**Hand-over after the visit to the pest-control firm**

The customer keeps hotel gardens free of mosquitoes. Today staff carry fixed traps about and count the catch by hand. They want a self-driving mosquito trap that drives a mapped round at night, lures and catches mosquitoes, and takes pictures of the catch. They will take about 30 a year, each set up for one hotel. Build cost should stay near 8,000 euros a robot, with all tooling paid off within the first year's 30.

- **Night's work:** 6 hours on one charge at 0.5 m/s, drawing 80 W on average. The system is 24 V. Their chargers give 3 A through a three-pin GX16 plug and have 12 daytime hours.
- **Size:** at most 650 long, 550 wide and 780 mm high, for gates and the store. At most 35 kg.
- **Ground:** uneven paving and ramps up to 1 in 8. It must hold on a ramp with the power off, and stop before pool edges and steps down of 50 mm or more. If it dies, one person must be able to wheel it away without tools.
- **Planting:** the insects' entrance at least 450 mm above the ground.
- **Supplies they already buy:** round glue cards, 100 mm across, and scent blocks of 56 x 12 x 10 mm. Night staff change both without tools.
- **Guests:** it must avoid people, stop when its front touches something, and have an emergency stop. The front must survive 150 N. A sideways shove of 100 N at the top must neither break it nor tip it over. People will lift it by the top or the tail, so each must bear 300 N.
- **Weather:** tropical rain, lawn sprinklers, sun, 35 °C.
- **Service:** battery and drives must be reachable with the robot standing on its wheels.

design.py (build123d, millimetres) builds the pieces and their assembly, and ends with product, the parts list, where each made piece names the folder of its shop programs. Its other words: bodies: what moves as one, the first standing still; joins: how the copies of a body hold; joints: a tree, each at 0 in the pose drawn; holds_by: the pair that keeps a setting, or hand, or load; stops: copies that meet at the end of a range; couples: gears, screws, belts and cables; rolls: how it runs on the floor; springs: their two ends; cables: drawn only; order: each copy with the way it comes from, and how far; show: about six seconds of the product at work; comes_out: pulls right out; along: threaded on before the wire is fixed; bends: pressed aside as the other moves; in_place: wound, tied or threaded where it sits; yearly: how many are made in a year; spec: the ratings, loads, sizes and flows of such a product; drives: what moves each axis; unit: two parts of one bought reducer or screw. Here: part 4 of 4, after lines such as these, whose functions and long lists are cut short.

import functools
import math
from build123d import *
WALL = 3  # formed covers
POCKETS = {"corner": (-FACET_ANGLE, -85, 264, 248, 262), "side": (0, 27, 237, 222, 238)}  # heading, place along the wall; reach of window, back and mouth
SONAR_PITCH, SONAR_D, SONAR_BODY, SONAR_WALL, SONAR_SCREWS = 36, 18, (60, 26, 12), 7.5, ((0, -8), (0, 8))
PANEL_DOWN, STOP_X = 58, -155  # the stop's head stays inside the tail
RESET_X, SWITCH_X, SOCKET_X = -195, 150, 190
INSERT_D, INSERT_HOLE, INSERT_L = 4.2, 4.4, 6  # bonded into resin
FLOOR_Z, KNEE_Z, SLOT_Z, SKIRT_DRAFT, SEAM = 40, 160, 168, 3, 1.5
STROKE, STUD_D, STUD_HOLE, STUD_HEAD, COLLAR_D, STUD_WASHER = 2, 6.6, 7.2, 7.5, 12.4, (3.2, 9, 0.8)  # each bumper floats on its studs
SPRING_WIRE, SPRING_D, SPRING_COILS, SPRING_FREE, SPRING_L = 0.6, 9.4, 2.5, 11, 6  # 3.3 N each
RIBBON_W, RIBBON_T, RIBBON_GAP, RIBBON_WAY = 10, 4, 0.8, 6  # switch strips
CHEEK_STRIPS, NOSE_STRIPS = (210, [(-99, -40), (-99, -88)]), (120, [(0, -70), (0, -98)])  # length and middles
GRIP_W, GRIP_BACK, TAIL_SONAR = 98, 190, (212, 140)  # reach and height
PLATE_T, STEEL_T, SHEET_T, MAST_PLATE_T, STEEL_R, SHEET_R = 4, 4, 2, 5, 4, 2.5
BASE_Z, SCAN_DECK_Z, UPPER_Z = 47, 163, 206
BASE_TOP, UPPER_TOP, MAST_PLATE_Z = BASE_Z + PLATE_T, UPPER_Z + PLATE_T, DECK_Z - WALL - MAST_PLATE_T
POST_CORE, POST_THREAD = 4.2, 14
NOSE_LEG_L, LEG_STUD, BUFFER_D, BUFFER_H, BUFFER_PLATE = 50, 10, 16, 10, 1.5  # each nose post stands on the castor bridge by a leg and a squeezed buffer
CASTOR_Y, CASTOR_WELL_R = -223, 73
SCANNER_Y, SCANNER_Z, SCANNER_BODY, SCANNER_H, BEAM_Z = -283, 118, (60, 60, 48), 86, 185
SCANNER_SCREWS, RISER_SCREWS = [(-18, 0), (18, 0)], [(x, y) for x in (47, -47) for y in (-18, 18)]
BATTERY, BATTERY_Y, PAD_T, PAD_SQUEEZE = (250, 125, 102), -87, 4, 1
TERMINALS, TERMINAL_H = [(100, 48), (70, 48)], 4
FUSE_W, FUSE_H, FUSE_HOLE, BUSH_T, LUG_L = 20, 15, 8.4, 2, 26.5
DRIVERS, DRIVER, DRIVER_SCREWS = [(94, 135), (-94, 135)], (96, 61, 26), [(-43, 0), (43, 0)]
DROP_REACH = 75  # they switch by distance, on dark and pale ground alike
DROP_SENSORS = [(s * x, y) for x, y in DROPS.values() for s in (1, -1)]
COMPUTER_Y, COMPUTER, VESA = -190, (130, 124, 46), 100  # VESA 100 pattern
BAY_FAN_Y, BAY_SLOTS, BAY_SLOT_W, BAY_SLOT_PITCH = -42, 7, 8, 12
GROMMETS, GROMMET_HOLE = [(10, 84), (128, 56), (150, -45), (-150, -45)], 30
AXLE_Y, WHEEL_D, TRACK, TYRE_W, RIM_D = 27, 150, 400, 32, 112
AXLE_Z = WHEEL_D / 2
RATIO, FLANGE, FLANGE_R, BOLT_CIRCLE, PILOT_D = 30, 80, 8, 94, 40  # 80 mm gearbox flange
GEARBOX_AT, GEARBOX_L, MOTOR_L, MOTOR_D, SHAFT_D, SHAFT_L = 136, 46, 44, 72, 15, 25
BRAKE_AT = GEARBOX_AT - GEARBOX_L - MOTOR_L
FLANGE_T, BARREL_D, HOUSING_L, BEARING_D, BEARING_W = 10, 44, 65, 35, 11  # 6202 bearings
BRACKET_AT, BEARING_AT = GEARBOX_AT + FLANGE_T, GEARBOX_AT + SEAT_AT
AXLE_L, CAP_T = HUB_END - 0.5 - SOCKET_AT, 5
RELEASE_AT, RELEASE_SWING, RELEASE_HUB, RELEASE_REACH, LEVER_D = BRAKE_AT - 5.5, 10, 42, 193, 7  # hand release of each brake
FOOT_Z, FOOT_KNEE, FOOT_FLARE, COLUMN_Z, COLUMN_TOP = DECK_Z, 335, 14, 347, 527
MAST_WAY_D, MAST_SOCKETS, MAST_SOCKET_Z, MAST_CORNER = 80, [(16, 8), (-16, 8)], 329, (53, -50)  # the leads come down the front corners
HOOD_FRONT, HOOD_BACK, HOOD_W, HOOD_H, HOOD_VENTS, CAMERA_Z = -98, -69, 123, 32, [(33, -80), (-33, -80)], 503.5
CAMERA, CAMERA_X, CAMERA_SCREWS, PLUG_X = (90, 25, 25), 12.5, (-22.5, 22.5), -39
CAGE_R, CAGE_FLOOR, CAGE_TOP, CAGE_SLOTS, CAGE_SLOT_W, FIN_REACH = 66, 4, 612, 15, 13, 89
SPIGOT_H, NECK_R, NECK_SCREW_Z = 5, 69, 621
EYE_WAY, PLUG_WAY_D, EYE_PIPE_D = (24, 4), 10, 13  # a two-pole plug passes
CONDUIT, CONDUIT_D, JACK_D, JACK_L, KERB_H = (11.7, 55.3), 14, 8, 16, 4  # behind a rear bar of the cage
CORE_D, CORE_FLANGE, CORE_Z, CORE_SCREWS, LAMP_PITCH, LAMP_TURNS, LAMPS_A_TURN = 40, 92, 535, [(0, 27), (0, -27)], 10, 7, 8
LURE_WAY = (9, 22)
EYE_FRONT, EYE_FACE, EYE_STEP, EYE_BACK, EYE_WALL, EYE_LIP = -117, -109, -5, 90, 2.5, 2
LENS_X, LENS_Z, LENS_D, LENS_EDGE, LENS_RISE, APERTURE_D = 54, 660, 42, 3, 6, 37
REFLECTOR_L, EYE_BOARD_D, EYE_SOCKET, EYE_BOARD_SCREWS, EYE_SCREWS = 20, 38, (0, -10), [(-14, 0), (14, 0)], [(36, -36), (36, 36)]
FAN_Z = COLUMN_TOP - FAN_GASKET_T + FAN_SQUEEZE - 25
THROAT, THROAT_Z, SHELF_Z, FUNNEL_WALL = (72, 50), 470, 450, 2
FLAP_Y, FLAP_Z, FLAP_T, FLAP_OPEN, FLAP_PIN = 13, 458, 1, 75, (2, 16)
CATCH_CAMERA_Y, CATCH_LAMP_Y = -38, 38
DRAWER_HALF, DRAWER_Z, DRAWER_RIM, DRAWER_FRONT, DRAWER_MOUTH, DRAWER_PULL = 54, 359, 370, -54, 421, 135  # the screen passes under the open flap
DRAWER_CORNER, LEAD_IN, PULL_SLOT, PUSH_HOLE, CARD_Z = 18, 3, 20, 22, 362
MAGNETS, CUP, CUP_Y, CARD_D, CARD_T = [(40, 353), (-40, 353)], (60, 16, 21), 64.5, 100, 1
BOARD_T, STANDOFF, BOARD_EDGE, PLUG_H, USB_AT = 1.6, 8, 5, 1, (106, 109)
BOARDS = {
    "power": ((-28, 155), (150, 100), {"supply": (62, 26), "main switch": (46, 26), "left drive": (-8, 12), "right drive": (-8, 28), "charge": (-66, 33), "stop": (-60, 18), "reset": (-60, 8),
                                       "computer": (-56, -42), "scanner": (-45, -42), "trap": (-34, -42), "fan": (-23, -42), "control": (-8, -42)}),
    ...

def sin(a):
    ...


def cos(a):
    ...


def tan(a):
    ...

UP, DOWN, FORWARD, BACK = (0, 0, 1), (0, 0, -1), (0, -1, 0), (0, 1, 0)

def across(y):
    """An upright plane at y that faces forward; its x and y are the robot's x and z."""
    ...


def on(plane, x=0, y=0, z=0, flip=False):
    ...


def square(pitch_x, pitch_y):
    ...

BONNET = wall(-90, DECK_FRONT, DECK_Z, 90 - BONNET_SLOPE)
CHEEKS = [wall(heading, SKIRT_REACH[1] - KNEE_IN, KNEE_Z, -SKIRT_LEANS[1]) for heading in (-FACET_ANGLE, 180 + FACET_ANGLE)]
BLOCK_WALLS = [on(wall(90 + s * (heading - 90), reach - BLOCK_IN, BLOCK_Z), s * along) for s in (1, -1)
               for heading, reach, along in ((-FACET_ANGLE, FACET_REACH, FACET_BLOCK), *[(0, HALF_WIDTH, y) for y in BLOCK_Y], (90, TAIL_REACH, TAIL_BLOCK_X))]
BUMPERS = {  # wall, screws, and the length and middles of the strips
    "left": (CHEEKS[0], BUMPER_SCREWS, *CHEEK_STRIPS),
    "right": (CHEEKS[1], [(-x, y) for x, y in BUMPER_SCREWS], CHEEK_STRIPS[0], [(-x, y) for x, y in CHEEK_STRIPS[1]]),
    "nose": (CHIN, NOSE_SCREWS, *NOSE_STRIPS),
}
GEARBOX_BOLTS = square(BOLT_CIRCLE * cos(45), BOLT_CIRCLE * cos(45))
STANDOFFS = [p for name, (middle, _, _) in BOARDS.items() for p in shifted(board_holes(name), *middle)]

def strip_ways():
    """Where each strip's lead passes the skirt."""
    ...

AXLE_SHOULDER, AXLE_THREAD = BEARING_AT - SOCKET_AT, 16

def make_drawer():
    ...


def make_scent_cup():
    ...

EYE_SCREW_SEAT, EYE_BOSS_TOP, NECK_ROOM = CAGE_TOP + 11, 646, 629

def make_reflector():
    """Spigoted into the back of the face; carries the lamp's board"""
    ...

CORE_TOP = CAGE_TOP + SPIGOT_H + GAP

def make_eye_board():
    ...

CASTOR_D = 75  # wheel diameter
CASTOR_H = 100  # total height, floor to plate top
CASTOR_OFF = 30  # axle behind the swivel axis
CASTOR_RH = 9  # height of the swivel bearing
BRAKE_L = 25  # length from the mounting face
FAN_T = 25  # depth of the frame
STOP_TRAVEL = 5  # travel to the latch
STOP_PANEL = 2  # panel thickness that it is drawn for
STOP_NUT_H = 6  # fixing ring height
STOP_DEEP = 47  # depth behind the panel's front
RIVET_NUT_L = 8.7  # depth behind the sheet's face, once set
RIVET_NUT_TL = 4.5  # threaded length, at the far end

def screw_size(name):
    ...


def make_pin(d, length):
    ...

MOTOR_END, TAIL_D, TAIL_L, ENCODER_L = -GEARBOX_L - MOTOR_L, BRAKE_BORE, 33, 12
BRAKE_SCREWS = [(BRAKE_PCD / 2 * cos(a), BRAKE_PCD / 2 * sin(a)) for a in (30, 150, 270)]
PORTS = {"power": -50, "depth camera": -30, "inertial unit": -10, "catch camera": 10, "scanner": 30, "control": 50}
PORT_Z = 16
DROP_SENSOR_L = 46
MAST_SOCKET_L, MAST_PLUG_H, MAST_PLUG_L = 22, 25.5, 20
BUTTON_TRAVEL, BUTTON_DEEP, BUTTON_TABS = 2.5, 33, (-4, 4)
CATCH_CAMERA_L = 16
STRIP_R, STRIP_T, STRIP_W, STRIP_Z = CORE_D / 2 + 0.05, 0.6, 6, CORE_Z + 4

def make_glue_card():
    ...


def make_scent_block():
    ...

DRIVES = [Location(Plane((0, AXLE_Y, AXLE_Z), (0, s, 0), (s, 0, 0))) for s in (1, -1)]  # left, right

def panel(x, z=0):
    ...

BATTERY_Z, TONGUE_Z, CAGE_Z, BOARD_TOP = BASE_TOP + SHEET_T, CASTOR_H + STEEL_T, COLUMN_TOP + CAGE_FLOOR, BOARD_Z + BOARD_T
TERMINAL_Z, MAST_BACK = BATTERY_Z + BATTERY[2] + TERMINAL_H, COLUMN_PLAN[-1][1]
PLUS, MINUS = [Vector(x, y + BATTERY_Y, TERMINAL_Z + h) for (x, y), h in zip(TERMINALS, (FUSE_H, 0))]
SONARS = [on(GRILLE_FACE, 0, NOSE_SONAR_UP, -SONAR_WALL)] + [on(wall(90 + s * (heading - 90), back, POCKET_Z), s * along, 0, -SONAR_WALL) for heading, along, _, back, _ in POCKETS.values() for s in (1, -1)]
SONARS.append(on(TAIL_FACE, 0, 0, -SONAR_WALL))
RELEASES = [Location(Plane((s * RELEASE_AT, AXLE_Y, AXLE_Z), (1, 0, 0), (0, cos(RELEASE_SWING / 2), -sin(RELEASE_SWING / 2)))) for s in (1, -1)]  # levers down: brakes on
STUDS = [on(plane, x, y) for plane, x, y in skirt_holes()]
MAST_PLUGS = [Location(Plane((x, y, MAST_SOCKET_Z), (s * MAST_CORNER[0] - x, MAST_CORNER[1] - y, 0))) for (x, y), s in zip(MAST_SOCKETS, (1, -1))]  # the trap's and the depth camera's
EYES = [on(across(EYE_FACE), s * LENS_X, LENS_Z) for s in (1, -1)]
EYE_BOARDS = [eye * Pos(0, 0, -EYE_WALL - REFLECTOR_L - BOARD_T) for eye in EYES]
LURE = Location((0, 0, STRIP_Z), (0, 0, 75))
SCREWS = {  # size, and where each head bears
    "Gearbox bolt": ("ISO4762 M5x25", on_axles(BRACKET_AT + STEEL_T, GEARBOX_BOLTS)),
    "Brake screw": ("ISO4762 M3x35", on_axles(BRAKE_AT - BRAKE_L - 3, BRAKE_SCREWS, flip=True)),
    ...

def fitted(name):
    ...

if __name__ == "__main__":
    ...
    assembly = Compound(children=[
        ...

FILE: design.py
        *[place * Pos(0, 0, -EYE_WALL) * make_reflector() for place in EYES],  # Reflector
        *[place * make_eye_board() for place in EYE_BOARDS],  # Eye board
        Pos() * make_drawer(),  # Drawer-1
        *[on(across(MAST_BACK), x, z, -3) * make_pin(6, 3) for x, z in MAGNETS],  # Drawer magnet
        Pos(0, 0, CARD_Z) * make_glue_card(),  # Glue card-1
        Pos(0, CUP_Y, DRAWER_Z + 2) * make_scent_cup(),  # Scent cup-1
        Pos(0, CUP_Y, DRAWER_Z + 3.5) * make_scent_block(),  # Scent block-1
        *fitted("Gearbox bolt"),  # Gearbox bolt
        *fitted("Brake screw"),  # Brake screw
        *fitted("Hub screw"),  # Hub screw
        *fitted("Bracket screw"),  # Bracket screw
        *fitted("Bridge screw"),  # Bridge screw
        *fitted("Castor screw"),  # Castor screw
        *fitted("Front post screw"),  # Front post screw
        *fitted("Skid screw"),  # Skid screw
        *fitted("Strap screw"),  # Strap screw
        *fitted("Fuse screw"),  # Fuse screw
        *fitted("Terminal screw"),  # Terminal screw
        *fitted("Driver screw"),  # Driver screw
        *fitted("Grille screw"),  # Grille screw
        *fitted("Scanner screw"),  # Scanner screw
        *fitted("Riser screw"),  # Riser screw
        *fitted("Computer screw"),  # Computer screw
        *fitted("Fan screw"),  # Fan screw
        *fitted("Inertial unit screw"),  # Inertial unit screw
        *fitted("Board screw"),  # Board screw
        *fitted("Upper post screw"),  # Upper post screw
        *fitted("Nose post screw"),  # Nose post screw
        *fitted("Scanner deck screw"),  # Scanner deck screw
        *fitted("Splash wall screw"),  # Splash wall screw
        *fitted("Hatch screw"),  # Hatch screw
        *fitted("Deck screw"),  # Deck screw
        *fitted("Mast plate screw"),  # Mast plate screw
        *fitted("Sonar screw"),  # Sonar screw
        *fitted("Bumper screw"),  # Bumper screw
        *fitted("Skirt screw"),  # Skirt screw
        *fitted("Camera screw"),  # Camera screw
        *fitted("Mast bolt"),  # Mast bolt
        *fitted("Guard screw"),  # Guard screw
        *fitted("Cage screw"),  # Cage screw
        *fitted("Eye board screw"),  # Eye board screw
        *fitted("Eye screw"),  # Eye screw
        *fitted("Face screw"),  # Face screw
        *fitted("Core screw"),  # Core screw
        *fitted("Neck screw"),  # Neck screw
    ])


# ================================================================ product
def copies(name, *numbers):
    return [f"{name}-{k}" for k in numbers]


def xyz(vector):
    return [round(v, 3) for v in Vector(vector)]


def outward(place, sign=1):
    return xyz(place.z_axis.direction * sign)


def made(folder, material, finish, **more):
    return {"folder": folder, "material": material, "finish": finish, **more}


def unit(name, material, finish, grams, **more):
    return {"bought": name, "material": material, "finish": finish, "grams": grams, **more}


def threads(points, d, pitch, start, end, male=False):
    return [{"male": male, "d": d, "pitch": pitch, "from": xyz((x, y, start)), "to": xyz((x, y, end))} for x, y in points]


def put(names, way=UP, travel=30, **more):
    return {"put": [names] if isinstance(names, str) else names, "from": xyz(way), "travel": travel, **more}


def group(name, steps, way, travel):
    """Built on the bench, then put in as one."""
    return [{"group": name, "steps": steps}, put("@" + name, way, travel)]


def screwed(name, *numbers):
    """One step for each direction that these screws are driven in."""
    size, places = SCREWS[name]
    ways = {}
    for k in numbers or range(1, len(places) + 1):
        ways.setdefault(tuple(outward(places[k - 1])), []).append(f"{name}-{k}")
    return [put(names, way, screw_size(size)[2] + 2) for way, names in ways.items()]


def drive_unit(k):
    out, back, pair = outward(DRIVES[k - 1]), outward(DRIVES[k - 1], -1), (2 * k, 2 * k - 1)

    def own(*names):
        return [f"{name}-{k}" for name in names]

    motor = [{"put": own("Gearbox", "Gearbox shaft", "Motor stator", "Motor rotor")}, put(own("Shaft key"), UP, 10), put(own("Brake body", "Brake plate", "Brake disc", "Brake leads", "Brake cam"), back, 40),
             put(own("Encoder magnet"), back, 10), put(own("Encoder"), back, 15), *screwed("Brake screw", *range(3 * k - 2, 3 * k + 1))]
    return [{"put": own("Bearing housing")}, *[put([f"Bearing outer ring-{n}", f"Bearing inner ring-{n}"], back, 65) for n in pair], put(own("Circlip"), back, 40), put(own("Axle"), back, 90),
            put(own("Lip seal"), out, 30), put(own("Seal sleeve"), out, 30), put(own("Wheel key"), UP, 30), *group(f"gearmotor {k}", motor, back, 30), put(own("Motor bracket"), out, 80),
            *screwed("Gearbox bolt", *range(4 * k - 3, 4 * k + 1))]


def eye(k, side):
    lamp = [{"put": [f"Reflector-{k}"]}, put(f"Eye board-{k}", BACK, 10), *screwed("Eye board screw", 2 * k - 1, 2 * k)]
    face = [{"put": [f"{side} eye face-1"]}, put(f"Face insert-{k}", outward(SCREWS["Face screw"][1][k - 1]), 8), put(f"Lens-{k}", FORWARD, 15), *group(f"eye lamp {k}", lamp, BACK, 10)]
    return [put(f"{side} eye housing-1", UP, 40), *screwed("Eye screw", 2 * k - 1, 2 * k), *group(f"eye face {k}", face, FORWARD, 45), *screwed("Face screw", k)]


def deck():
    """The equipment deck with all that it carries; its boards lie open until the shell goes on."""
    return [{"put": ["Equipment deck-1"]}, put(copies("Grommet", 1, 2, 3, 4)), put("Computer-1"), *screwed("Computer screw"), put("Inertial unit-1"), *screwed("Inertial unit screw"),
            put(["Fan frame-2", "Fan rotor-2", "Fan leads-2"], DOWN), put(copies("Fan spacer", 1, 2), (1, 0, 0), 15), put(copies("Fan spacer", 3, 4), (-1, 0, 0), 15), *screwed("Fan screw"),
            put(copies("Standoff", *range(1, len(STANDOFFS) + 1))), put(["Power board-1", "Control board-1", "Trap board-1"]), *screwed("Board screw"),
            put(copies("Upper post", 1, 2, 3, 4)), *screwed("Upper post screw"), *group("mast plate", [{"put": ["Mast plate-1"]}, put(copies("Mast pin", 1, 2))], UP, 30), *screwed("Mast plate screw"),
            put(copies("Nose post", 1, 2), DOWN), *screwed("Nose post screw"), put("Scanner deck-1", DOWN, 50), *screwed("Scanner deck screw"),
            put(copies("Nose leg", 1, 2), DOWN), *[put([f"Buffer stud-{k}", f"Buffer-{k}"], DOWN) for k in (1, 2)],
            put(copies("Splash wall", 1, 2), DOWN), *screwed("Splash wall screw")]


def bumper(name, studs, strips):
    normal = BUMPERS[name][0].z_dir
    sprung = [{"put": [f"{name.title()} bumper-1"]}, put(copies("Bumper spring", *studs), -normal, 15)]
    return [put(strips, normal), *group(f"{name} bumper", sprung, normal, 30), *screwed("Bumper screw", *studs), put(copies("Bumper washer", *studs), -normal, 8), put(copies("Bumper nut", *studs), -normal, 8)]


def skirt():
    tail = [{"put": ["Tail panel-1"]}, put(copies("Sonar insert", 11, 12), FORWARD, 12), put("Sonar-6", FORWARD, 12), *screwed("Sonar screw", 11, 12)]
    return [{"put": ["Skirt-1"]}, put(["Left grille cheek-1", "Right grille cheek-1"], FORWARD), *group("tail", tail, BACK, 40), *[step for name, parts in BUMPER_PARTS.items() for step in bumper(name, *parts)]]


def lid():
    """The shell with all that it carries."""
    out, sonars = outward(panel(0)), list(enumerate(SONARS[:5], 1))
    return [{"put": ["Shell-1"]}, put("Upper grille-1", FORWARD, 40), *[put(name + "-1", outward(place), 45) for name, place in zip(POCKET_NAMES, SONARS[1:])], put("Deck disc-1", BONNET.z_dir),
            *[put(f"Shell block-{k}", outward(place, -1), 20) for k, place in enumerate(BLOCK_WALLS, 1)], put(copies("Shell pad", *BLOCKS), DOWN),
            *[put(names, outward(place, -1), 12) for k, place in sonars for names in (copies("Sonar insert", 2 * k - 1, 2 * k), f"Sonar-{k}")],
            *[{"put": copies("Sonar screw", 2 * k - 1, 2 * k), "path": [xyz(Vector(outward(place)) * -30), [0, 0, -90]]} for k, place in sonars],
            *[put(names, out, 40) for names in (copies("Hatch nut", *range(1, 7)), ["Stop body-1", "Stop head-1"], ["Reset body-1", "Reset button-1"], ["Main switch body-1", "Main switch button-1"])],
            put(["Stop nut-1", "Reset nut-1", "Main switch nut-1", "Charge socket-1"], INWARD, 35), put("Stop contacts-1", INWARD, 10), put("Socket nut-1", out), put("Socket cap-1", out)]


def mast():
    """Foot and column go on the mast plate's dowels, and are bolted down from inside the open column."""
    foot = [{"put": ["Mast foot-1"]}, put("Mast gasket-1", DOWN), put(["Trap socket-1", "Data socket-1"], UP, 50), put(["Trap socket nut-1", "Data socket nut-1"], DOWN)]
    camera = [{"put": ["Depth camera-1", "Camera lenses-1"]}, put("Camera plug-1", (-1, 0, 0), 10)]
    column = [{"put": ["Column-1"]}, put(copies("Column insert", 1, 2, 3, 4)), put(copies("Column magnet", 1, 2), BACK), put("Camera hood-1", FORWARD, 40),
              *group("camera", camera, FORWARD, 35), *screwed("Camera screw")]
    return [*group("foot", foot, UP, 40), *group("column", column, UP, 30), put(copies("Mast washer", 1, 2, 3, 4), UP, 190), *screwed("Mast bolt"), put("Data plug-1", UP, 210)]


def cable(d, finish, *corners):
    """A run through corners, each rounded to a little over three diameters."""
    corners = [Vector(c) for c in corners]
    ways = [(b - a).normalized() for a, b in zip(corners, corners[1:])]
    through = [(corners[0], ways[0])]
    for corner, before, after in zip(corners[1:], ways, ways[1:]):
        reach = max(3.3 * d * tan(before.get_angle(after) / 2), d)
        through += [(corner - before * reach, before), (corner + after * reach, after)]
    return {"d": d, "finish": finish, "through": [["frame", xyz(p), xyz(way)] for p, way in through + [(corners[-1], ways[-1])]]}


def twin(finish, *corners):
    """Both leads of a part that has two, side by side."""
    return [cable(1.3, colour, *[Vector(c) + Vector(1, 1, 0.6) * shift for c in corners]) for colour, shift in ((finish, 0.55), ("black rubber", -0.55))]


def socket(board, name, z, aside=(0, 0)):
    """Down from height z into a board's socket."""
    (x, y), _, sockets = BOARDS[board]
    return [(x + sockets[name][0] + aside[0], y + sockets[name][1] + aside[1], height) for height in (z, BOARD_TOP + PLUG_H)]


def rise(hole, angle, low, high, off=7):
    """Through a grommet, beside its neighbours."""
    return [(hole[0] + off * cos(angle), hole[1] + off * sin(angle), z) for z in (low, high)]


def lead(place, x, y, z, length):
    """Out of the back of a fitting."""
    return [(place * Pos(x, y, z - k)).position for k in (0, length)]


def port(name, reach):
    return [(PORTS[name], COMPUTER_Y + COMPUTER[1] / 2 + y, UPPER_TOP + PORT_Z) for y in (reach, -2)]


BLACK_LEAD, RED_LEAD, GREY_LEAD, XT60_PITCH = "black rubber", "red rubber", "grey rubber", 7.2


def deck_leads():
    """Between the boards and the units on the equipment deck."""
    return [
        cable(4, RED_LEAD, *socket("power", "computer", 240)[::-1], (-50, 30, 240), (-50, -60, 240), *port("power", 30)),
        cable(4, RED_LEAD, *socket("power", "control", 268)[::-1], *socket("control", "power", 268)),
        cable(4, RED_LEAD, *socket("power", "trap", 254)[::-1], (-110, 96, 254), *socket("trap", "power", 254)),
        cable(4, GREY_LEAD, *socket("control", "trap", 244)[::-1], (112, 150, 282), (40, 50, 282), *socket("trap", "control", 282)),
        cable(4, BLACK_LEAD, (*USB_AT, BOARD_TOP + 4), (USB_AT[0], 60, BOARD_TOP + 4), (USB_AT[0], -98, BOARD_TOP + 4), *port("control", 28)),
        cable(3, BLACK_LEAD, (0, AXLE_Y - 16, UPPER_TOP + 8), (0, -40, UPPER_TOP + 8), *port("inertial unit", 40)),
        *twin(RED_LEAD, (0, BAY_FAN_Y + 58, UPPER_Z - 1.1), (0, BAY_FAN_Y + 68, UPPER_Z - 1.1), *rise(GROMMETS[0], 250, 192, 236), *socket("power", "fan", 236)),
    ]


def chassis_leads():
    """From the base plate and the skirt, up through the grommets; they are plugged in before the shell goes on."""
    power, signals, *front = GROMMETS
    top, eye = BASE_TOP + DRIVER[2], FLOOR_Z + 1 + DROP_SENSOR_L
    runs = [
        cable(4, RED_LEAD, PLUS + (0, LUG_L, 2.8), (PLUS.X, 10, PLUS.Z + 2.8), *rise(power, 0, PLUS.Z + 2.8, 260), *socket("power", "supply", 260, (0, XT60_PITCH / 2))),
        cable(4, BLACK_LEAD, MINUS + (0, LUG_L, 2.8), (MINUS.X, 5, MINUS.Z + 2.8), *rise(power, 305, MINUS.Z + 2.8, 250), *socket("power", "supply", 250, (0, -XT60_PITCH / 2))),
        cable(4, RED_LEAD, (-10, SCANNER_Y + 30, 140), (-10, -200, 140), (-143, -165, 140), *rise(front[1], 0, 140, 246), (-60, -10, 246), (-60, 80, 246), *socket("power", "scanner", 246)),
        cable(4, BLACK_LEAD, (10, SCANNER_Y + 30, 140), (10, -200, 140), (143, -165, 140), *rise(front[0], 180, 140, 240), (60, -45, 240), *port("scanner", 45)),
        cable(3, GREY_LEAD, *lead(SONARS[5], -20, 0, -SONAR_BODY[2], 30), (110, 120, 186), *rise(signals, 80, 186, 238), (112, 120, 238), *socket("control", "tail sonar", 238)),
    ]
    for k, (side, s) in enumerate((("left", 1), ("right", -1))):
        x, y = DRIVERS[k]
        motor, brake, encoder = [s * station for station in (BRAKE_AT + MOTOR_L / 2, BRAKE_AT - 12, BRAKE_AT - BRAKE_L - 7)]
        nose, ahead, behind = DROP_SENSORS[k::2]
        over = [[(-110, -30 + 10 * n, 262), (166 + 4 * n, -30 + 10 * n, 262)] * k for n in range(2)]  # the right side's leads cross between the posts
        runs += [
            cable(5, RED_LEAD, *socket("power", f"{side} drive", 244 + 10 * k)[::-1], *rise(power, 75 + 90 * k, 244 + 10 * k, 112), (x + 20 * s, y + 18, 112), (x + 20 * s, y + 18, top)),
            cable(6, BLACK_LEAD, (motor, AXLE_Y, AXLE_Z + MOTOR_D / 2 + 5), (motor, AXLE_Y, 138), (x, y - 18, 138), (x, y - 18, top)),
            cable(4, GREY_LEAD, (x - 20 * s, y + 18, top), (x - 20 * s, y + 18, 150), *rise(signals, 115 + 38 * k, 150, 250 - 6 * k), (104, 100 - 8 * k, 250 - 6 * k), *socket("control", f"{side} driver", 250 - 6 * k)),
            cable(3, GREY_LEAD, (encoder, AXLE_Y, AXLE_Z + 14), (encoder, AXLE_Y, 184 + 5 * k), *rise(signals, 222 - 32 * k, 184 + 5 * k, 262 - 5 * k), (104, 90, 262 - 5 * k), *socket("control", f"{side} encoder", 262 - 5 * k)),
            cable(3, RED_LEAD, (brake, AXLE_Y, AXLE_Z + 37.5), (brake, AXLE_Y, 150), (60, 12 - 6 * k, 150), *rise(signals, 255 + 33 * k, 150, 272 - 5 * k), (104, 92, 272 - 5 * k), *socket("control", f"{side} brake", 272 - 5 * k)),
            cable(3, GREY_LEAD, (*behind, eye), (*behind, 170 + 5 * k), (s * 130, 172, 170 + 5 * k), *rise(signals, 5 + 35 * k, 170 + 5 * k, 246 - 4 * k), (136, 150, 246 - 4 * k), *socket("control", f"{side} rear drop", 246 - 4 * k)),
            cable(3, GREY_LEAD, (*ahead, eye), (*ahead, 150), (s * 174, -64, 150), *rise(front[k], 90 - 90 * s, 150, 236 + 26 * k), *over[0], *socket("control", f"{side} front drop", 250 + 6 * k)),
            cable(3, GREY_LEAD, (*nose, eye), (*nose, eye + 10), (s * 105, -255, eye + 10), (s * 136, -160, 122), (s * 136, -75, 122), *rise(front[k], 90 + 45 * s, 122, 236 + 26 * k), *over[1],
                  *socket("control", f"{side} nose drop", 244 + 6 * k)),
        ]
    for k, (name, s) in enumerate((("left", 1), ("right", -1), ("nose", 1))):
        (plane, u, upper), (_, _, lower) = strip_ways()[2 * k:2 * k + 2]
        hole, angle, level = front[s < 0], (270, 270, 225)[k], (132, 132, 146)[k]
        way = [(120, -235, level), (140, -175, level)] * (name == "nose")
        runs += [*[cable(1.3, colour, *lead(on(plane), u + aside, lower, 0, 12), *lead(on(plane), u + aside, upper - 1.4, 0, 12)[::-1]) for colour, aside in ((RED_LEAD, 0.7), (BLACK_LEAD, -0.7))],
                 cable(2.5, GREY_LEAD, *lead(on(plane), u, upper + 1.4, 0, 18), *[(80, -290, 90)] * (name == "nose"), *way, (s * 146, -108, level), (s * 146, -70, level), *rise(hole, angle, level, 236 + 26 * (s < 0)),
                       *[(-110, -40, 262), (174, -40, 262)] * (s < 0), *socket("control", f"{name} bumper", 244 + 6 * k))]
    return runs


def shell_leads():
    """They stay with the shell, and are plugged in through the hatch; the five sonars share one plug."""
    switch = [lead(panel(SWITCH_X), tab, 0, -BUTTON_DEEP, 20) for tab in BUTTON_TABS]
    ways = [[(100, -250, 250), (172, -110, 290), (172, 110, 290)], [(176, -110, 280), (176, 110, 280)], [(-168, -110, 290), (-168, 104, 290), (40, 120, 296)], [(180, 110, 270)], [(-172, 100, 280), (40, 110, 290)]]
    return [
        *[cable(4, RED_LEAD, *switch[k], (118, 122 - 6 * k, 277), (50, 150 - 8 * k, 277), *socket("power", "main switch", 266, (0, XT60_PITCH * (0.5 - k)))) for k in (0, 1)],
        cable(4, RED_LEAD, *lead(panel(SOCKET_X), 0, 0, -WALL - 12, 36), (160, 128, 304), (-60, 128, 304), *socket("power", "charge", 262)),
        cable(4, GREY_LEAD, *lead(panel(STOP_X), 0, 0, -STOP_DEEP, 15), (-118, 140, 248), *socket("power", "stop", 248)),
        *twin(RED_LEAD, *lead(panel(RESET_X), 0, 0, -BUTTON_DEEP, 45), (-120, 126, 238), *socket("power", "reset", 238)),
        *[cable(3, GREY_LEAD, *lead(SONARS[k], 20 * (-1) ** k, 0, -SONAR_BODY[2], 20), *way, (84 - 3 * k, 160, 288), *socket("control", "sonars", 252, (6 - 3 * k, 0))) for k, way in enumerate(ways)],
    ]


def mast_leads():
    """The trap's leads are joined in one loom. Two sealed sockets take the loom and the depth camera's lead through the foot's floor."""
    (x, y), low = MAST_CORNER, MAST_SOCKET_Z + MAST_PLUG_H
    trap, data = [(plug * Pos(MAST_PLUG_L, 0, MAST_PLUG_H)).position for plug in MAST_PLUGS]
    under = [lead(plug, 0, 0, -MAST_SOCKET_L, 32) for plug in MAST_PLUGS]
    loom, room = (48, -24, 478), (CORE_TOP + NECK_ROOM) / 2
    head = [(CONDUIT[0], 28, room), (CONDUIT[0], 40, NECK_ROOM), (*CONDUIT, NECK_ROOM + 2), (*CONDUIT, CORE_TOP + JACK_L / 2)]
    return [
        *[run for k, s in enumerate((1, -1)) for run in twin(RED_LEAD, *lead(EYE_BOARDS[k], *EYE_SOCKET, 0, 40), (s * EYE_WAY[0], EYE_WAY[1], LENS_Z), (s * EYE_WAY[0], EYE_WAY[1], room), (CONDUIT[0], 14, room), *head)],
        *twin(RED_LEAD, (LURE * Pos(STRIP_R + STRIP_T, 0, LAMP_TURNS * LAMP_PITCH)).position, (*LURE_WAY, CORE_TOP - WALL - 2), (*LURE_WAY, room), *head[1:]),
        *twin(RED_LEAD, (*CONDUIT, CAGE_TOP + SPIGOT_H - JACK_L), (*CONDUIT, 484), (48, 36, 484), loom),
        *twin(RED_LEAD, (0, 58, FAN_Z + 0.7), (0, 66, FAN_Z + 0.7), (22, 62, 480), (52, 34, 480), loom),
        *twin(RED_LEAD, (0, CATCH_LAMP_Y, SHELF_Z + WALL + 5), (0, CATCH_LAMP_Y, 468), (46, CATCH_LAMP_Y, 474), loom),
        cable(2, BLACK_LEAD, (0, CATCH_CAMERA_Y, SHELF_Z + CATCH_CAMERA_L), (0, CATCH_CAMERA_Y, 475), (38, CATCH_CAMERA_Y, 476), loom),
        cable(5, BLACK_LEAD, loom, (x, y, loom[2]), (x, y, low), trap),
        cable(3.5, BLACK_LEAD, (PLUG_X, HOOD_BACK - WALL - 4, CAMERA_Z), (PLUG_X, -53, CAMERA_Z), (PLUG_X, -53, 486), (-x, y, 472), (-x, y, low), data),
        cable(4, RED_LEAD, *under[0], (-60, 35, 275), *socket("trap", "mast", 275)),
        cable(3, BLACK_LEAD, *[p + Vector(0, -4, 0) for p in under[0]], (10, -60, 275), *port("catch camera", 36)),
        cable(3.5, BLACK_LEAD, *under[1], (-30, -60, 275), *port("depth camera", 36)),
    ]


GREY, BLACK, DARK, PALE, AMBER = "#6b6e72 paint", "black plastic", "#34373d paint", "#dcdad6 paint", "#cf8a16 clear"
GEARMOTOR = "brushless motor 24 V 60 W 3000 rpm with Hall sensors, on an 80 mm gearbox 30:1"
BRAKE, ENCODER = "spring-applied brake 0.5 N m, 24 V, bore 6, 46 x 25, with a latching hand release and its switch", "Hall encoder, 2 channels, 5 V, with a 22-pole magnet"
SWIVEL, BLOWER = "swivel castor, top plate 77 x 67, 75 x 25 polyurethane, 75 kg", "axial fan 92 x 92 x 25 with brushless motor, 12 V 2.6 W, 2800 rpm, 87 m3/h"
STOP, RESET = "emergency stop button 22 mm, 30 mm head, twist release, 2 NC", "panel push button 16 mm, momentary, 1 NO, 3 A, IP65"
MAIN, CHARGE = "panel push switch 22 mm, latching, 24 V 20 A, IP65", "GX16 panel socket, 3 pins, 7 A, with cap"
LIDAR, STEREO, ULTRAVIOLET = "planar laser scanner 60 x 60 x 86, 12 V 8 W, USB", "stereo depth camera 90 x 25 x 25, USB, 5 V 3.5 W", "ultraviolet LED strip 365 nm, 12 V 4 W, 6 mm wide, self-adhesive"
BUFFER = f"rubber buffer {BUFFER_D} x {BUFFER_H} with one stud M5 x {LEG_STUD}, 200 N at 2 mm"
ORIGIN = [(0, 0)]
SIDES = ((1, "left"), (2, "right"))
POCKET_NAMES = [f"{side} {kind} pocket" for kind in POCKETS for side in ("Left", "Right")]
SKIRT_TRIM = ["Left grille cheek", "Right grille cheek", "Tail panel"]
INWARD = outward(panel(0), -1)
BLOCKS = range(1, len(BLOCK_WALLS) + 1)
BUMPER_PARTS = {"left": ((1, 2, 3, 4), copies("Switch strip", 1, 2)), "right": ((5, 6, 7, 8), copies("Switch strip", 3, 4)), "nose": ((9, 10), copies("Nose strip", 1, 2))}  # studs and strips
FEED_THROUGHS = {"Trap": "M12 A, 12 pins, 30 V 1.5 A, IP67", "Data": "M12 for USB 3, keyed, IP67"}

product = {
    "name": "Self-driving mosquito trap",
    "yearly": 30,
    "pieces": {
        "Base plate": made("base_plate", "aluminium 6061-T6", "aluminium", threads=threads(DROP_SENSORS, 12, 1, 0, PLATE_T)),
        "Equipment deck": made("equipment_deck", "aluminium 6061-T6", "black paint"),
        "Mast plate": made("mast_plate", "aluminium 6061-T6", "aluminium"),
        "Scanner deck": made("scanner_deck", "aluminium 5052-H32", "black paint"),
        "Splash wall": made("splash_wall", "aluminium 5052-H32", "black paint"),
        "Scanner bracket": made("scanner_bracket", "aluminium 5052-H32", "black paint"),
        "Battery tray": made("battery_tray", "aluminium 5052-H32", "aluminium"),
        "Battery strap": made("battery_strap", "aluminium 5052-H32", "aluminium"),
        "Battery pad": made("battery_pad", "foam", "black foam"),
        "Lower post": made("lower_post", "aluminium 6063-T6", "aluminium"),
        "Upper post": made("upper_post", "aluminium 6063-T6", "aluminium"),
        "Nose post": made("nose_post", "aluminium 6061-T6", "black paint"),
        "Skid": made("skid", "acetal (POM)", BLACK),
        "Front skid": made("front_skid", "acetal (POM)", BLACK),
        "Castor bridge": made("castor_bridge", "mild steel S235", "zinc steel"),
        "Motor bracket": made("motor_bracket", "mild steel S235", "zinc steel"),
        "Bearing housing": made("bearing_housing", "aluminium 6061-T6", "aluminium"),
        "Axle": made("axle", "stainless steel 303", "stainless steel", threads=threads(ORIGIN, 6, 1, AXLE_L, AXLE_L - AXLE_THREAD)),
        "Seal sleeve": made("seal_sleeve", "stainless steel 303", "stainless steel"),
        "Rim": made("rim", "aluminium 6061-T6", "black paint"),
        "Hub cap": made("hub_cap", "aluminium 6061-T6", "aluminium"),
        "Shell": made("shell", "ABS", GREY),
        "Hatch": made("hatch", "aluminium 5052-H32", GREY),
        "Hatch gasket": made("hatch_gasket", "foam", "black foam"),
        "Upper grille": made("upper_grille", "resin", "#77797b paint"),
        **{name: made(name.lower().replace(" ", "_"), "resin", "#55585c paint") for name in POCKET_NAMES},
        "Deck disc": made("deck_disc", "acrylic", "#c9ccc8 plastic"),
        "Shell block": made("shell_block", "ABS", BLACK),
        "Shell pad": made("shell_pad", "foam", "black foam"),
        "Skirt": made("skirt", "ASA", BLACK),
        "Left bumper": made("left_bumper", "PA12", BLACK),
        "Right bumper": made("right_bumper", "PA12", BLACK),
        "Nose bumper": made("nose_bumper", "PA12", BLACK),
        "Bumper spring": made("bumper_spring", "stainless steel 304", "stainless steel"),
        **{name: made(name.lower().replace(" ", "_"), "resin", "black paint") for name in SKIRT_TRIM},
        "Lower grille": made("lower_grille", "aluminium 5052-H32", "#77797b paint"),
        "Mast gasket": made("mast_gasket", "foam", "black foam"),
        "Mast foot": made("mast_foot", "ASA", "#6f6d6a paint"),
        "Column": made("column", "ASA", "#6f6d6a paint"),
        "Camera hood": made("camera_hood", "PA12", "#6f6d6a paint", inside="black paint"),
        "Cage": made("cage", "PETG", AMBER),
        "Fan guard": made("fan_guard", "stainless steel 304", "stainless steel"),
        "Fan gasket": made("fan_gasket", "foam", "black foam"),
        "Funnel": made("funnel", "PA12", BLACK),
        "Flap": made("flap", "PA12", BLACK),
        "Screen": made("screen", "PA12", BLACK),
        "Drawer": made("drawer", "PA12", "#6f6d6a plastic"),
        "Scent cup": made("scent_cup", "PA12", "white plastic"),
        "Neck": made("neck", "PA12", DARK),
        "Lamp core": made("lamp_core", "PA12", "#4a1c10 paint"),
        "Left eye housing": made("left_eye_housing", "PA12", DARK),
        "Right eye housing": made("right_eye_housing", "PA12", DARK),
        "Left eye face": made("left_eye_face", "resin", PALE),
        "Right eye face": made("right_eye_face", "resin", PALE),
        "Lens": made("lens", "resin", "#c8690a clear"),
        "Reflector": made("reflector", "PA12", "#b8741a paint"),
        "Power board": made("power_board", "FR4", "green plastic"),
        "Control board": made("control_board", "FR4", "green plastic"),
        "Trap board": made("trap_board", "FR4", "green plastic"),
        "Eye board": made("eye_board", "FR4", "white plastic"),

        "Gearbox": unit(GEARMOTOR, "aluminium", "aluminium", 800, threads=threads(GEARBOX_BOLTS, 5, 0.8, 0, -14)),
        "Gearbox shaft": unit(GEARMOTOR, "steel", "steel", 240),
        "Motor stator": unit(GEARMOTOR, "steel", "black paint", 760, threads=threads(BRAKE_SCREWS, 3, 0.5, MOTOR_END, MOTOR_END + 9)),
        "Motor rotor": unit(GEARMOTOR, "steel", "steel", 220),
        "Brake body": unit(BRAKE, "steel", "zinc steel", 148),
        "Brake plate": unit(BRAKE, "steel", "steel", 29),
        "Brake disc": unit(BRAKE, "steel", "dark grey plastic", 13),
        "Brake leads": unit(BRAKE, "copper", "red plastic", 0.2),
        "Brake cam": unit(BRAKE, "steel", "zinc steel", 40, threads=threads(ORIGIN, 6, 1, RELEASE_HUB, RELEASE_HUB - 12)),
        "Brake lever": unit("screw-in lever with knob for a brake's hand release, M6, 7 x 150", "stainless steel 304", "stainless steel", 50, threads=threads(ORIGIN, 6, 1, RELEASE_HUB, RELEASE_HUB - 9, male=True)),
        "Bracket pin": {"bought": "ISO2338 4x8"},
        "Mast pin": {"bought": "ISO2338 5x16"},
        "Skid sleeve": unit("steel spacer sleeve 5.3 x 8 x 10", "mild steel", "zinc steel", 2.2),
        "Skid washer": {"bought": "ISO7089 M5"},
        "Skid nut": {"bought": "ISO7040 M5"},
        "Encoder": unit(ENCODER, "PBT", BLACK, 12),
        "Encoder magnet": unit(ENCODER, "ferrite", "dark grey plastic", 3),
        "Bearing outer ring": {"bought": "BEARING 6202"},
        "Bearing inner ring": {"bought": "BEARING 6202"},
        "Circlip": unit("bore circlip DIN 472 35 x 1.5, groove 37 x 1.6", "spring steel", "blackened steel", 3.3, flexible=True),
        "Lip seal": unit("rotary shaft seal 20 x 35 x 7, type A, nbr", "rubber NBR", "black rubber", 10),
        "Wheel key": unit("parallel key DIN6885 A 5 x 5 x 12, steel C45", "steel C45", "steel", 2.1),
        "Shaft key": unit("parallel key DIN6885 A 5 x 5 x 12, steel C45", "steel C45", "steel", 2.1),
        "Tyre": unit("solid rubber tyre 150 x 32, bore 112", "rubber", "black rubber", 270),
        "Castor plate": unit(SWIVEL, "steel", "zinc steel", 153),
        "Castor fork": unit(SWIVEL, "steel", "zinc steel", 194),
        "Castor wheel": unit(SWIVEL, "polyurethane", "dark grey plastic", 87),
        "Battery": unit("sealed lithium iron phosphate battery 24 V 25 Ah, IP65, with protection board and thermistor", "ABS", "#23303f plastic", 6000,
                        threads=threads(TERMINALS, 6, 1, BATTERY[2] + TERMINAL_H, BATTERY[2] - 8)),
        "Main fuse": unit("battery terminal fuse 20 A, 58 V, M6", "ceramic", "red plastic", 20),
        "Fuse bush": unit("insulating shoulder bush for M6, 8.2 x 12, flange 14 x 2", "PPS-GF40", BLACK, 1),
        "Fuse boot": unit("terminal boot for a 20 mm fuse", "rubber EPDM", "red rubber", 4),
        "Plus lug": unit("insulated ring lug for 4 to 6 mm2, ring 15, hole 8.4", "copper", "tin", 2.4),
        "Minus lug": unit("insulated ring lug for 4 to 6 mm2, ring 12, hole 6.4", "copper", "tin", 2.1),
        "Motor driver": unit("brushless motor driver 24 V 10 A, 15 A peak, with Hall inputs", "aluminium", "black paint", 190),
        "Drop sensor": unit(f"photoelectric sensor M12 with background suppression, set to {DROP_REACH} mm, 5 to 24 V, NPN, light-on", "brass", "nickel", 25, threads=threads(ORIGIN, 12, 1, 0.5, DROP_SENSOR_L - 8, male=True)),
        "Sensor nut": {"bought": "ISO4035 M12x1"},
        "Scanner": unit(LIDAR, "aluminium", "#6a6c70 paint", 170, threads=threads(SCANNER_SCREWS, 3, 0.5, 0, 8)),
        "Scanner window": unit(LIDAR, "PC", BLACK, 40),
        "Computer": unit("passively cooled computer 9 to 36 V, 20 W, VESA 100", "aluminium", "black paint", 950, threads=threads(square(VESA, VESA), 4, 0.7, 0, 8)),
        "Inertial unit": unit("inertial measurement unit, 9 axes, USB, 5 V", "aluminium", "orange paint", 20),
        "Grommet": unit("rubber grommet for a 30 mm hole in a 4 mm panel, bore 22", "rubber EPDM", "black rubber", 5),
        "Standoff": unit("brass pillar M3, 8 high, with a 4 mm stud", "brass", "brass", 1.7, threads=threads(ORIGIN, 3, 0.5, -0.75, -PLATE_T, male=True) + threads(ORIGIN, 3, 0.5, STANDOFF, 2)),
        "Nose leg": unit(f"steel pillar M5, {NOSE_LEG_L} high, with a {LEG_STUD} mm stud", "mild steel", "zinc steel", 21,
                         threads=threads(ORIGIN, 5, 0.8, 0, -LEG_STUD, male=True) + threads(ORIGIN, 5, 0.8, NOSE_LEG_L, NOSE_LEG_L - POST_THREAD)),
        "Buffer stud": unit(BUFFER, "mild steel", "zinc steel", 3.9, threads=threads(ORIGIN, 5, 0.8, 0, -LEG_STUD, male=True)),
        "Buffer": unit(BUFFER, "rubber", "black rubber", 2),
        "Sonar": unit("ultrasonic range sensor with two sealed transducers, 5 V", "ABS", BLACK, 25),
        "Stop body": unit(STOP, "PA6", BLACK, 14, threads=threads(ORIGIN, 22, 1.5, -0.5, -13, male=True)),
        "Stop head": unit(STOP, "PC", "#d8301e plastic", 9),
        "Stop nut": unit(STOP, "PA6", BLACK, 4, threads=threads(ORIGIN, 22, 1.5, -STOP_PANEL, -STOP_PANEL - STOP_NUT_H)),
        "Stop contacts": unit(STOP, "PC", "grey plastic", 28),
        "Reset body": unit(RESET, "stainless steel 304", "stainless steel", 14, threads=threads(ORIGIN, 16, 1, 0, -15, male=True)),
        "Reset button": unit(RESET, "stainless steel 304", "stainless steel", 2.3),
        "Reset nut": unit(RESET, "brass", "nickel", 2.4, threads=threads(ORIGIN, 16, 1, 0, 3)),
        "Main switch body": unit(MAIN, "stainless steel 304", "stainless steel", 30, threads=threads(ORIGIN, 22, 1, 0, -15, male=True)),
        "Main switch button": unit(MAIN, "stainless steel 304", "stainless steel", 5),
        "Main switch nut": unit(MAIN, "brass", "nickel", 4, threads=threads(ORIGIN, 22, 1, 0, 3)),
        "Charge socket": unit(CHARGE, "zinc", "nickel", 12, threads=threads(ORIGIN, 16, 1, 0, 11.1, male=True)),
        "Socket nut": unit(CHARGE, "brass", "nickel", 1.4, threads=threads(ORIGIN, 16, 1, 0, 2)),
        "Socket cap": unit(CHARGE, "zinc", "nickel", 5, threads=threads(ORIGIN, 16, 1, 6, 11.5)),
        **{name: unit(f"ribbon switch {length} x {RIBBON_W} x {RIBBON_T}, 1 NO, 24 V 1 A, with an 8k2 end resistor, self-adhesive", "rubber", "black rubber", grams)
           for name, length, grams in (("Switch strip", CHEEK_STRIPS[0], 12), ("Nose strip", NOSE_STRIPS[0], 7))},
        "Bumper washer": unit("large washer ISO7093 M3, 9 x 0.8, stainless", "stainless steel 304", "stainless steel", 0.35),
        "Bumper nut": {"bought": "ISO10511 M3"},
        "Bracket nut": {"bought": "ISO7040 M6"},
        "Bridge nut": {"bought": "ISO7040 M6"},
        "Castor nut": {"bought": "ISO7040 M8"},
        "Hatch nut": unit("steel rivet nut M4 for a 6 mm hole, head 9 x 1, as set in 3 mm sheet", "zinc steel", "zinc steel", 1.4, threads=threads(ORIGIN, 4, 0.7, RIVET_NUT_TL - RIVET_NUT_L, -RIVET_NUT_L)),
        "Mast washer": unit("sealing washer M5, 15 x 1, stainless with a rubber lip", "stainless steel 304", "stainless steel", 1.2),
        **{f"{name} {part}": unit(f"{sold} {kind}", material, finish, grams, threads=cut) for name, kind in FEED_THROUGHS.items() for part, sold, material, finish, grams, cut in (
            ("socket", "panel feed-through", "brass", "nickel", 22, threads(ORIGIN, 16, 1.5, 0, -14, male=True) + threads(ORIGIN, 12, 1, 6, -1)),
            ("socket nut", "panel feed-through", "brass", "nickel", 2.8, threads(ORIGIN, 16, 1.5, 0, 3)),
            ("plug", "angled cable plug", "TPU", BLACK, 12, threads(ORIGIN, 12, 1, 0, 6, male=True)))},
        "Head socket": unit("DC barrel socket 5.5 x 2.1, 8 x 16, 12 V 2 A", "PBT", BLACK, 2),
        "Head plug": unit("DC barrel plug 5.5 x 2.1, 8 x 8, 12 V 2 A", "brass", "nickel", 2),
        **{name: unit("grooved brass insert for bonding, M3 x 6, 4.2 outside", "brass", "brass", 0.4, threads=threads(ORIGIN, 3, 0.5, 0, -INSERT_L)) for name in ("Sonar insert", "Face insert")},
        "Column insert": {"bought": "INSERT M3x6"},
        "Funnel insert": {"bought": "INSERT M3x6"},
        "Column magnet": {"bought": "MAGNET 6x3"},
        "Drawer magnet": {"bought": "MAGNET 6x3"},
        "Depth camera": unit(STEREO, "aluminium", "black paint", 70, threads=threads([(x, 0) for x in CAMERA_SCREWS], 3, 0.5, 0, 4.5)),

        "Camera lenses": unit(STEREO, "glass", "#7d8790 plastic", 2),
        "Camera plug": unit("angled USB-C plug", "PVC", BLACK, 4),
        "Flap weight": {"bought": "ISO2338 5x50"},
        "Flap pin": {"bought": "ISO2338 2x16"},
        "Catch camera": unit("barrel camera 14 mm, 100 degree lens, 5 megapixels, USB, 5 V", "aluminium", "black paint", 6),
        "Catch light": {"bought": "LED 5", "finish": "clear"},
        "Fan frame": unit(BLOWER, "PBT", BLACK, 50),
        "Fan rotor": unit(BLOWER, "PBT", BLACK, 34),
        "Fan leads": unit(BLOWER, "copper", "red plastic", 0.2),
        "Fan spacer": unit("aluminium spacer sleeve 4.3 x 8 x 17", "aluminium", "aluminium", 1.6),
        "Lure strip": unit(ULTRAVIOLET, "copper", "#b0662c plastic", 9, flexible=True),
        "Lure diodes": unit(ULTRAVIOLET, "silicone", "#f2e2c0 plastic", 3),
        "Glue card": unit("insect glue card, round, 100 mm, plastic-coated", "card", "#e6d75a paint", 5),
        "Scent block": unit("octenol lure block 56 x 12 x 10", "wax", "white plastic", 6),
        **{name: {"bought": size, "finish": "blackened steel" if name in ("Bumper screw", "Face screw", "Neck screw") else "stainless steel"} for name, (size, _) in SCREWS.items()},
    },
    "bodies": {
        "frame": ["Base plate-1"],
        **{f"{side} wheel": [f"{name}-{k}" for name in ("Axle", "Gearbox shaft", "Shaft key", "Wheel key", "Seal sleeve", "Rim", "Tyre", "Hub cap", "Hub screw")] + copies("Bearing inner ring", 2 * k - 1, 2 * k) for k, side in SIDES},
        **{f"{side} rotor": [f"{name}-{k}" for name in ("Motor rotor", "Brake disc", "Encoder magnet")] for k, side in SIDES},
        "castor fork": ["Castor fork-1"],
        "castor wheel": ["Castor wheel-1"],
        **{f"{side} release": [f"Brake cam-{k}", f"Brake lever-{k}"] for k, side in SIDES},
        **{f"{name} bumper": [f"{name.title()} bumper-1", *[f"Bumper {part}-{k}" for part in ("screw", "washer", "nut") for k in studs]] for name, (studs, _) in BUMPER_PARTS.items()},
        "fan": ["Fan rotor-1"],
        "bay fan": ["Fan rotor-2"],
        "flap": ["Flap-1", "Flap weight-1"],
        "drawer": ["Drawer-1", "Screen-1", "Glue card-1", "Scent cup-1", "Scent block-1", *copies("Drawer magnet", 1, 2)],
        "stop": ["Stop head-1"],
        "reset": ["Reset button-1"],
        "main switch": ["Main switch button-1"],
    },
    "joins": [
        *[[f"Bearing inner ring-{n}", f"Axle-{(n + 1) // 2}", "press"] for n in range(1, 5)],
        *[[f"{a}-{k}", f"{b}-{k}", how] for k in (1, 2) for a, b, how in (("Lip seal", "Bearing housing", "press"), ("Tyre", "Rim", "glue"), ("Encoder magnet", "Motor rotor", "glue"))],
        *[[f"{name}-1", "Shell-1", "glue"] for name in POCKET_NAMES + ["Upper grille", "Deck disc"]],
        *[join for k in BLOCKS for join in ([f"Shell block-{k}", "Shell-1", "glue"], [f"Shell pad-{k}", f"Shell block-{k}", "glue"])],
        *[[f"{name}-1", "Skirt-1", "glue"] for name in SKIRT_TRIM],
        *[[f"Bracket pin-{k}", "Base plate-1", "press"] for k in range(1, 5)],
        *[[f"Mast pin-{k}", "Mast plate-1", "press"] for k in (1, 2)],
        # Inserts in thermoplastics are knurled and melted in, and are drawn at their hole's size
        *[[f"{name} insert-{k}", f"{name}-1", "press"] for name in ("Column", "Funnel") for k in range(1, 5)],
        # Resin doesn't melt: it takes plain grooved inserts, bonded in holes two tenths over their outside.
        *[[f"Sonar insert-{2 * k + n}", f"{name}-1", "glue"] for k, name in enumerate(["Upper grille", *POCKET_NAMES, "Tail panel"]) for n in (1, 2)],
        *[[f"Hatch nut-{k}", "Shell-1", "crimp"] for k in range(1, 7)],
        *[[f"{name} magnet-{k}", f"{name}-1", "glue"] for name in ("Column", "Drawer") for k in (1, 2)],
        *[[strip, "Skirt-1", "glue"] for _, strips in BUMPER_PARTS.values() for strip in strips],
        *[[f"Flap pin-{k}", "Funnel-1", "glue"] for k in (1, 2)],
        *[[piece, f"{side.title()} eye face-1", "glue"] for k, side in SIDES for piece in (f"Lens-{k}", f"Reflector-{k}", f"Face insert-{k}")],
        ["Flap weight-1", "Flap-1", "glue"], ["Catch camera-1", "Funnel-1", "glue"], ["Catch light-1", "Funnel-1", "glue"], ["Lure strip-1", "Lamp core-1", "glue"],
        ["Lure diodes-1", "Lure strip-1", "solder"], ["Fan gasket-1", "Fan frame-1", "glue"], ["Battery pad-1", "Battery strap-1", "glue"], ["Hatch gasket-1", "Hatch-1", "glue"],
        ["Mast gasket-1", "Mast foot-1", "glue"], ["Head socket-1", "Cage-1", "glue"], ["Head plug-1", "Neck-1", "glue"], ["Fuse boot-1", "Main fuse-1", "press"],
        ["Camera plug-1", "Depth camera-1", "press"],  # it is held by its socket's springs
        ["Screen-1", "Drawer-1", "rests"], ["Glue card-1", "Drawer-1", "rests"], ["Scent cup-1", "Drawer-1", "rests"], ["Scent block-1", "Scent cup-1", "rests"],
    ],
    "joints": [
        *[{"name": f"{side} {body}", "type": "hinge", "on": "frame", "moves": f"{side} {body}", "at": [s * station, AXLE_Y, AXLE_Z], "axis": [1, 0, 0]}
          for side, s in (("left", 1), ("right", -1)) for body, station in (("wheel", BEARING_AT + BEARING_W), ("rotor", BRAKE_AT + MOTOR_L / 2))],
        {"name": "castor swivel", "type": "hinge", "on": "frame", "moves": "castor fork", "at": [0, CASTOR_Y, CASTOR_H - CASTOR_RH], "axis": [0, 0, 1]},
        {"name": "castor wheel", "type": "hinge", "on": "castor fork", "moves": "castor wheel", "at": [0, CASTOR_Y + CASTOR_OFF, CASTOR_D / 2], "axis": [1, 0, 0]},
        {"name": "fan", "type": "hinge", "on": "frame", "moves": "fan", "at": [0, 0, FAN_Z + FAN_T / 2], "axis": [0, 0, 1]},
        {"name": "bay fan", "type": "hinge", "on": "frame", "moves": "bay fan", "at": [0, BAY_FAN_Y, UPPER_Z - FAN_T / 2], "axis": [0, 0, 1]},
        *[{"name": f"{side} release", "type": "hinge", "on": "frame", "moves": f"{side} release", "at": xyz(RELEASES[k - 1].position), "axis": [1, 0, 0], "range": [0, RELEASE_SWING],
           "holds_by": [f"Brake cam-{k}", f"Brake body-{k}"]} for k, side in SIDES],
        *[{"name": f"{name} bumper", "type": "slide", "on": "frame", "moves": f"{name} bumper", "at": xyz(plane.from_local_coords((strips[0][0], (strips[0][1] + strips[1][1]) / 2))),
           "axis": [round(-v, 6) for v in plane.z_dir], "range": [0, STROKE]} for name, (plane, _, _, strips) in BUMPERS.items()],
        {"name": "flap", "type": "hinge", "on": "frame", "moves": "flap", "at": [0, FLAP_Y, FLAP_Z], "axis": [1, 0, 0], "range": [0, FLAP_OPEN], "holds_by": "load"},
        {"name": "drawer", "type": "slide", "on": "frame", "moves": "drawer", "at": [0, 0, DRAWER_Z], "axis": [0, 1, 0], "range": [0, DRAWER_PULL], "comes_out": True},
        *[{"name": name, "type": "slide", "on": "frame", "moves": name, "at": xyz(panel(x).position), "axis": INWARD, "range": [0, travel]}
          for name, x, travel in (("stop", STOP_X, STOP_TRAVEL), ("reset", RESET_X, BUTTON_TRAVEL), ("main switch", SWITCH_X, BUTTON_TRAVEL))],
    ],
    "stops": [{"joint": "flap", "at": 0, "between": ["Flap-1", "Funnel-1"]}, {"joint": "flap", "at": FLAP_OPEN, "between": ["Flap-1", "Funnel-1"]}, {"joint": "drawer", "at": 0, "between": ["Drawer-1", "Column-1"]},
              *[{"joint": f"{name} bumper", "at": end, "between": [piece, "Skirt-1"]} for name, (studs, _) in BUMPER_PARTS.items()
                for end, piece in ((0, f"Bumper washer-{studs[0]}"), (STROKE, f"{name.title()} bumper-1"))]],
    "springs": [{"copy": f"Bumper spring-{k}", "from": ["frame", xyz(STUDS[k - 1].position)], "to": [f"{name} bumper", xyz((STUDS[k - 1] * Pos(0, 0, SPRING_L)).position)]}
                for name, (studs, _) in BUMPER_PARTS.items() for k in studs],
    "bends": [[strip, f"{name.title()} bumper-1"] for name, (_, strips) in BUMPER_PARTS.items() for strip in strips],
    "couples": [{"follows": f"{side} rotor", "drive": f"{side} wheel", "ratio": RATIO, "between": [f"Motor rotor-{k}", f"Gearbox shaft-{k}"], "unit": True} for k, side in SIDES],
    "drives": [*[{"joint": f"{side} wheel", "by": [f"Motor stator-{k}", f"Motor rotor-{k}"], "rated": 4, "peak": 8, "speed": 600, "brake": True} for k, side in SIDES],
               *[{"joint": name, "by": [f"Fan frame-{k}", f"Fan rotor-{k}"], "rated": 0.004, "peak": 0.006, "speed": 16800} for k, name in ((1, "fan"), (2, "bay fan"))]],
    "rolls": {"along": [0, -1, 0], "wheels": [["left wheel", "Tyre-1"], ["right wheel", "Tyre-2"], ["castor wheel", "Castor wheel-1"]]},
    # Rails. 24 V, 20 A: battery, terminal fuse, power board and main switch, on 4 mm2 leads with XT60 plugs.
    # Charging, 3 A: socket, blocking diodes and a 5 A fuse on the power board, battery. The socket's pins are dead until the charger feeds them.
    # 24 V behind both stop relays, 15 A: two motor drivers (3.3 A each, 6.5 A peak).
    # 24 V for the two brakes (0.3 A each): from between the stop relays, through a contact of the holding relay, so a rolling motor cannot feed it.
    # The stop button's two contacts lie in series with the relays' coils; once they have dropped, only reset pulls them in again.
    # 24 V, always on, 3 A: computer with its USB loads (1.1 A), control board, and a converter for 12 V, 2 A.
    # 12 V: scanner (0.7 A), bay fan (0.22 A) and trap board (fan 0.22 A, lure strip 0.33 A, eyes and catch light 0.06 A). 5 V, 2 A, made on the control board: its sensors.
    # Each driver feeds its motor and reads its Hall sensors by one cable, and has a command cable from the control board.
    # The control board switches each brake and commands the trap board. It reads each encoder, hand release, sonar (6), drop sensor (6) and bumper (3) on an input of its own.
    # A dead or unplugged drop sensor reads as a drop, and a broken bumper lead shows by its missing end resistor. It does not drive with the charger in or a brake released by hand.
    # The computer reaches the control board, scanner, inertial unit, depth camera and catch camera by USB.
    # Cables are drawn taut, without their board plugs, their ties and the 150 mm of slack at each cover
    "cables": deck_leads() + chassis_leads() + shell_leads() + mast_leads(),
    # For service, all from above: head and trap lift out, four bolts free the mast, and the shell lifts off the boards once its five plugs are drawn through the hatch.
    # Four more screws lift the unplugged equipment deck off the battery and the drives.
    "order": [
        {"put": ["Base plate-1"]}, put(copies("Bracket pin", 1, 2, 3, 4)),
        put(copies("Drop sensor", *range(1, 7))), put(copies("Sensor nut", *range(1, 7)), UP, 45),
        *group("left drive", drive_unit(1), UP, 60), *group("right drive", drive_unit(2), UP, 60), *screwed("Bracket screw"), put(copies("Bracket nut", *range(1, 9)), UP, 10),
        *group("castor", [{"put": ["Castor bridge-1"]}, put(["Castor plate-1", "Castor fork-1", "Castor wheel-1"], DOWN, 60), *screwed("Castor screw"), put(copies("Castor nut", 1, 2, 3, 4))], UP, 70),
        *screwed("Bridge screw"), put(copies("Bridge nut", 1, 2, 3, 4)),
        put(copies("Lower post", 1, 2, 3, 4)), *screwed("Front post screw"),
        put(copies("Skid sleeve", 1, 2, 3, 4), DOWN), put(copies("Skid", 1, 2) + copies("Front skid", 1, 2), DOWN), put(copies("Skid washer", 1, 2, 3, 4), DOWN), *screwed("Skid screw"), put(copies("Skid nut", 1, 2)),
        put(copies("Motor driver", 1, 2)), *screwed("Driver screw"),
        put("Battery tray-1", UP, 80), put("Battery-1", UP, 80),
        *group("strap", [{"put": ["Battery strap-1"]}, put("Battery pad-1", DOWN, 120)], UP, 120), *screwed("Strap screw"),
        put("Main fuse-1"), put(["Plus lug-1", "Minus lug-1"]), put("Fuse bush-1"), *screwed("Fuse screw"), *screwed("Terminal screw"), put("Fuse boot-1"),
        put("Lower grille-1"), *screwed("Grille screw"),
        *group("scanner", [{"put": ["Scanner-1", "Scanner window-1"]}, put("Scanner bracket-1", DOWN), *screwed("Scanner screw")], UP, 70), *screwed("Riser screw"),
        *[step for k, side in SIDES for step in (*group(f"{side} wheel", [{"put": [f"Rim-{k}"]}, put(f"Tyre-{k}", outward(DRIVES[k - 1]), 40)], outward(DRIVES[k - 1]), 70),
                                                 put(f"Hub cap-{k}", outward(DRIVES[k - 1])), *screwed("Hub screw", k))],
        *group("skirt", skirt(), DOWN, 210), *screwed("Skirt screw"), put(copies("Brake lever", 1, 2), outward(RELEASES[0]), 180),
        *group("deck", deck(), UP, 170), *screwed("Deck screw"),
        *group("lid", lid(), UP, 140), *mast(),
        *group("hatch", [{"put": ["Hatch-1"]}, put("Hatch gasket-1", INWARD, 10)], outward(panel(0)), 20), *screwed("Hatch screw"),
        *group("trap", [
            {"put": ["Funnel-1"]}, put(copies("Funnel insert", 1, 2, 3, 4)), put("Catch camera-1", DOWN), {"put": ["Catch light-1"], "path": [[0, 0, 9], [0, 30, 0]]},
            *group("flap", [{"put": ["Flap-1"]}, put("Flap weight-1", (1, 0, 0), 65)], UP, 80), put("Flap pin-1", (1, 0, 0), 35), put("Flap pin-2", (-1, 0, 0), 35),
            put(["Fan frame-1", "Fan rotor-1", "Fan leads-1"]), put("Fan gasket-1"), put("Cage-1"), put("Head socket-1"), put("Fan guard-1", UP, 100), *screwed("Guard screw")], UP, 120),
        *screwed("Cage screw"), {"put": ["Trap plug-1"], "path": [[0, 0, 35], [0, 100, 0]]},
        *group("head", [{"put": ["Neck-1"]}, *eye(1, "Left"), *eye(2, "Right"), put("Head plug-1", DOWN), put("Lamp core-1", DOWN), *screwed("Core screw"),
                        {"put": ["Lure strip-1", "Lure diodes-1"], "in_place": "wound"}], UP, 100),
        *screwed("Neck screw"),
        *group("drawer", [{"put": ["Drawer-1"]}, put(copies("Drawer magnet", 1, 2), FORWARD, 10), put("Glue card-1"), put("Screen-1"), put("Scent cup-1", UP, 70), put("Scent block-1", UP, 70)], BACK, DRAWER_PULL),
    ],
    "show": [
        {"light": True, "move": {"fan": 720, "bay fan": 720, "flap": FLAP_OPEN}, "seconds": 0.8},
        {"move": {"roll": 500, "fan": 2880, "bay fan": 2880}, "seconds": 2, "steady": True},
        {"move": {"roll": 300, "castor swivel": 180, "fan": 3960, "bay fan": 3960}, "seconds": 1.1},
        {"move": {"fan": 4320, "bay fan": 4320, "flap": 0}, "seconds": 0.5},
        {"move": {"drawer": 100}, "seconds": 0.9},
        {"move": {"drawer": 0}, "seconds": 0.7},
    ],
    "spec": {
        "size": [570, 486, 699],
        "grams": 30000,
        "volts": 24, "watts": 80, "run_hours": 6,
        "loads": [{"on": "Left eye housing-1", "newtons": 100, "way": [-1, 0, 0]}, {"on": "Neck-1", "newtons": 300, "way": [0, 0, 1]},  # a shove at the head, and someone lifting the robot by it
                  {"on": "Equipment deck-1", "newtons": 300, "way": [0, 0, 1], "at": [0, GRIP_BACK + 15, UPPER_Z]},  # a snatch at the tail's handhold
                  {"on": "Nose bumper-1", "newtons": 150, "way": [0, 1, 0]},
                  {"on": "Left bumper-1", "newtons": 150, "way": xyz(-CHEEKS[0].z_dir)}, {"joint": "left wheel", "newton_metres": 8}],
        "flows": [{"of": "air", "bar": 0.0004, "in": [30, 0, COLUMN_TOP + 2], "out": [0, -20, DRAWER_RIM + 20], "open": {"flap": FLAP_OPEN}, "bore": 15}],
    },
}
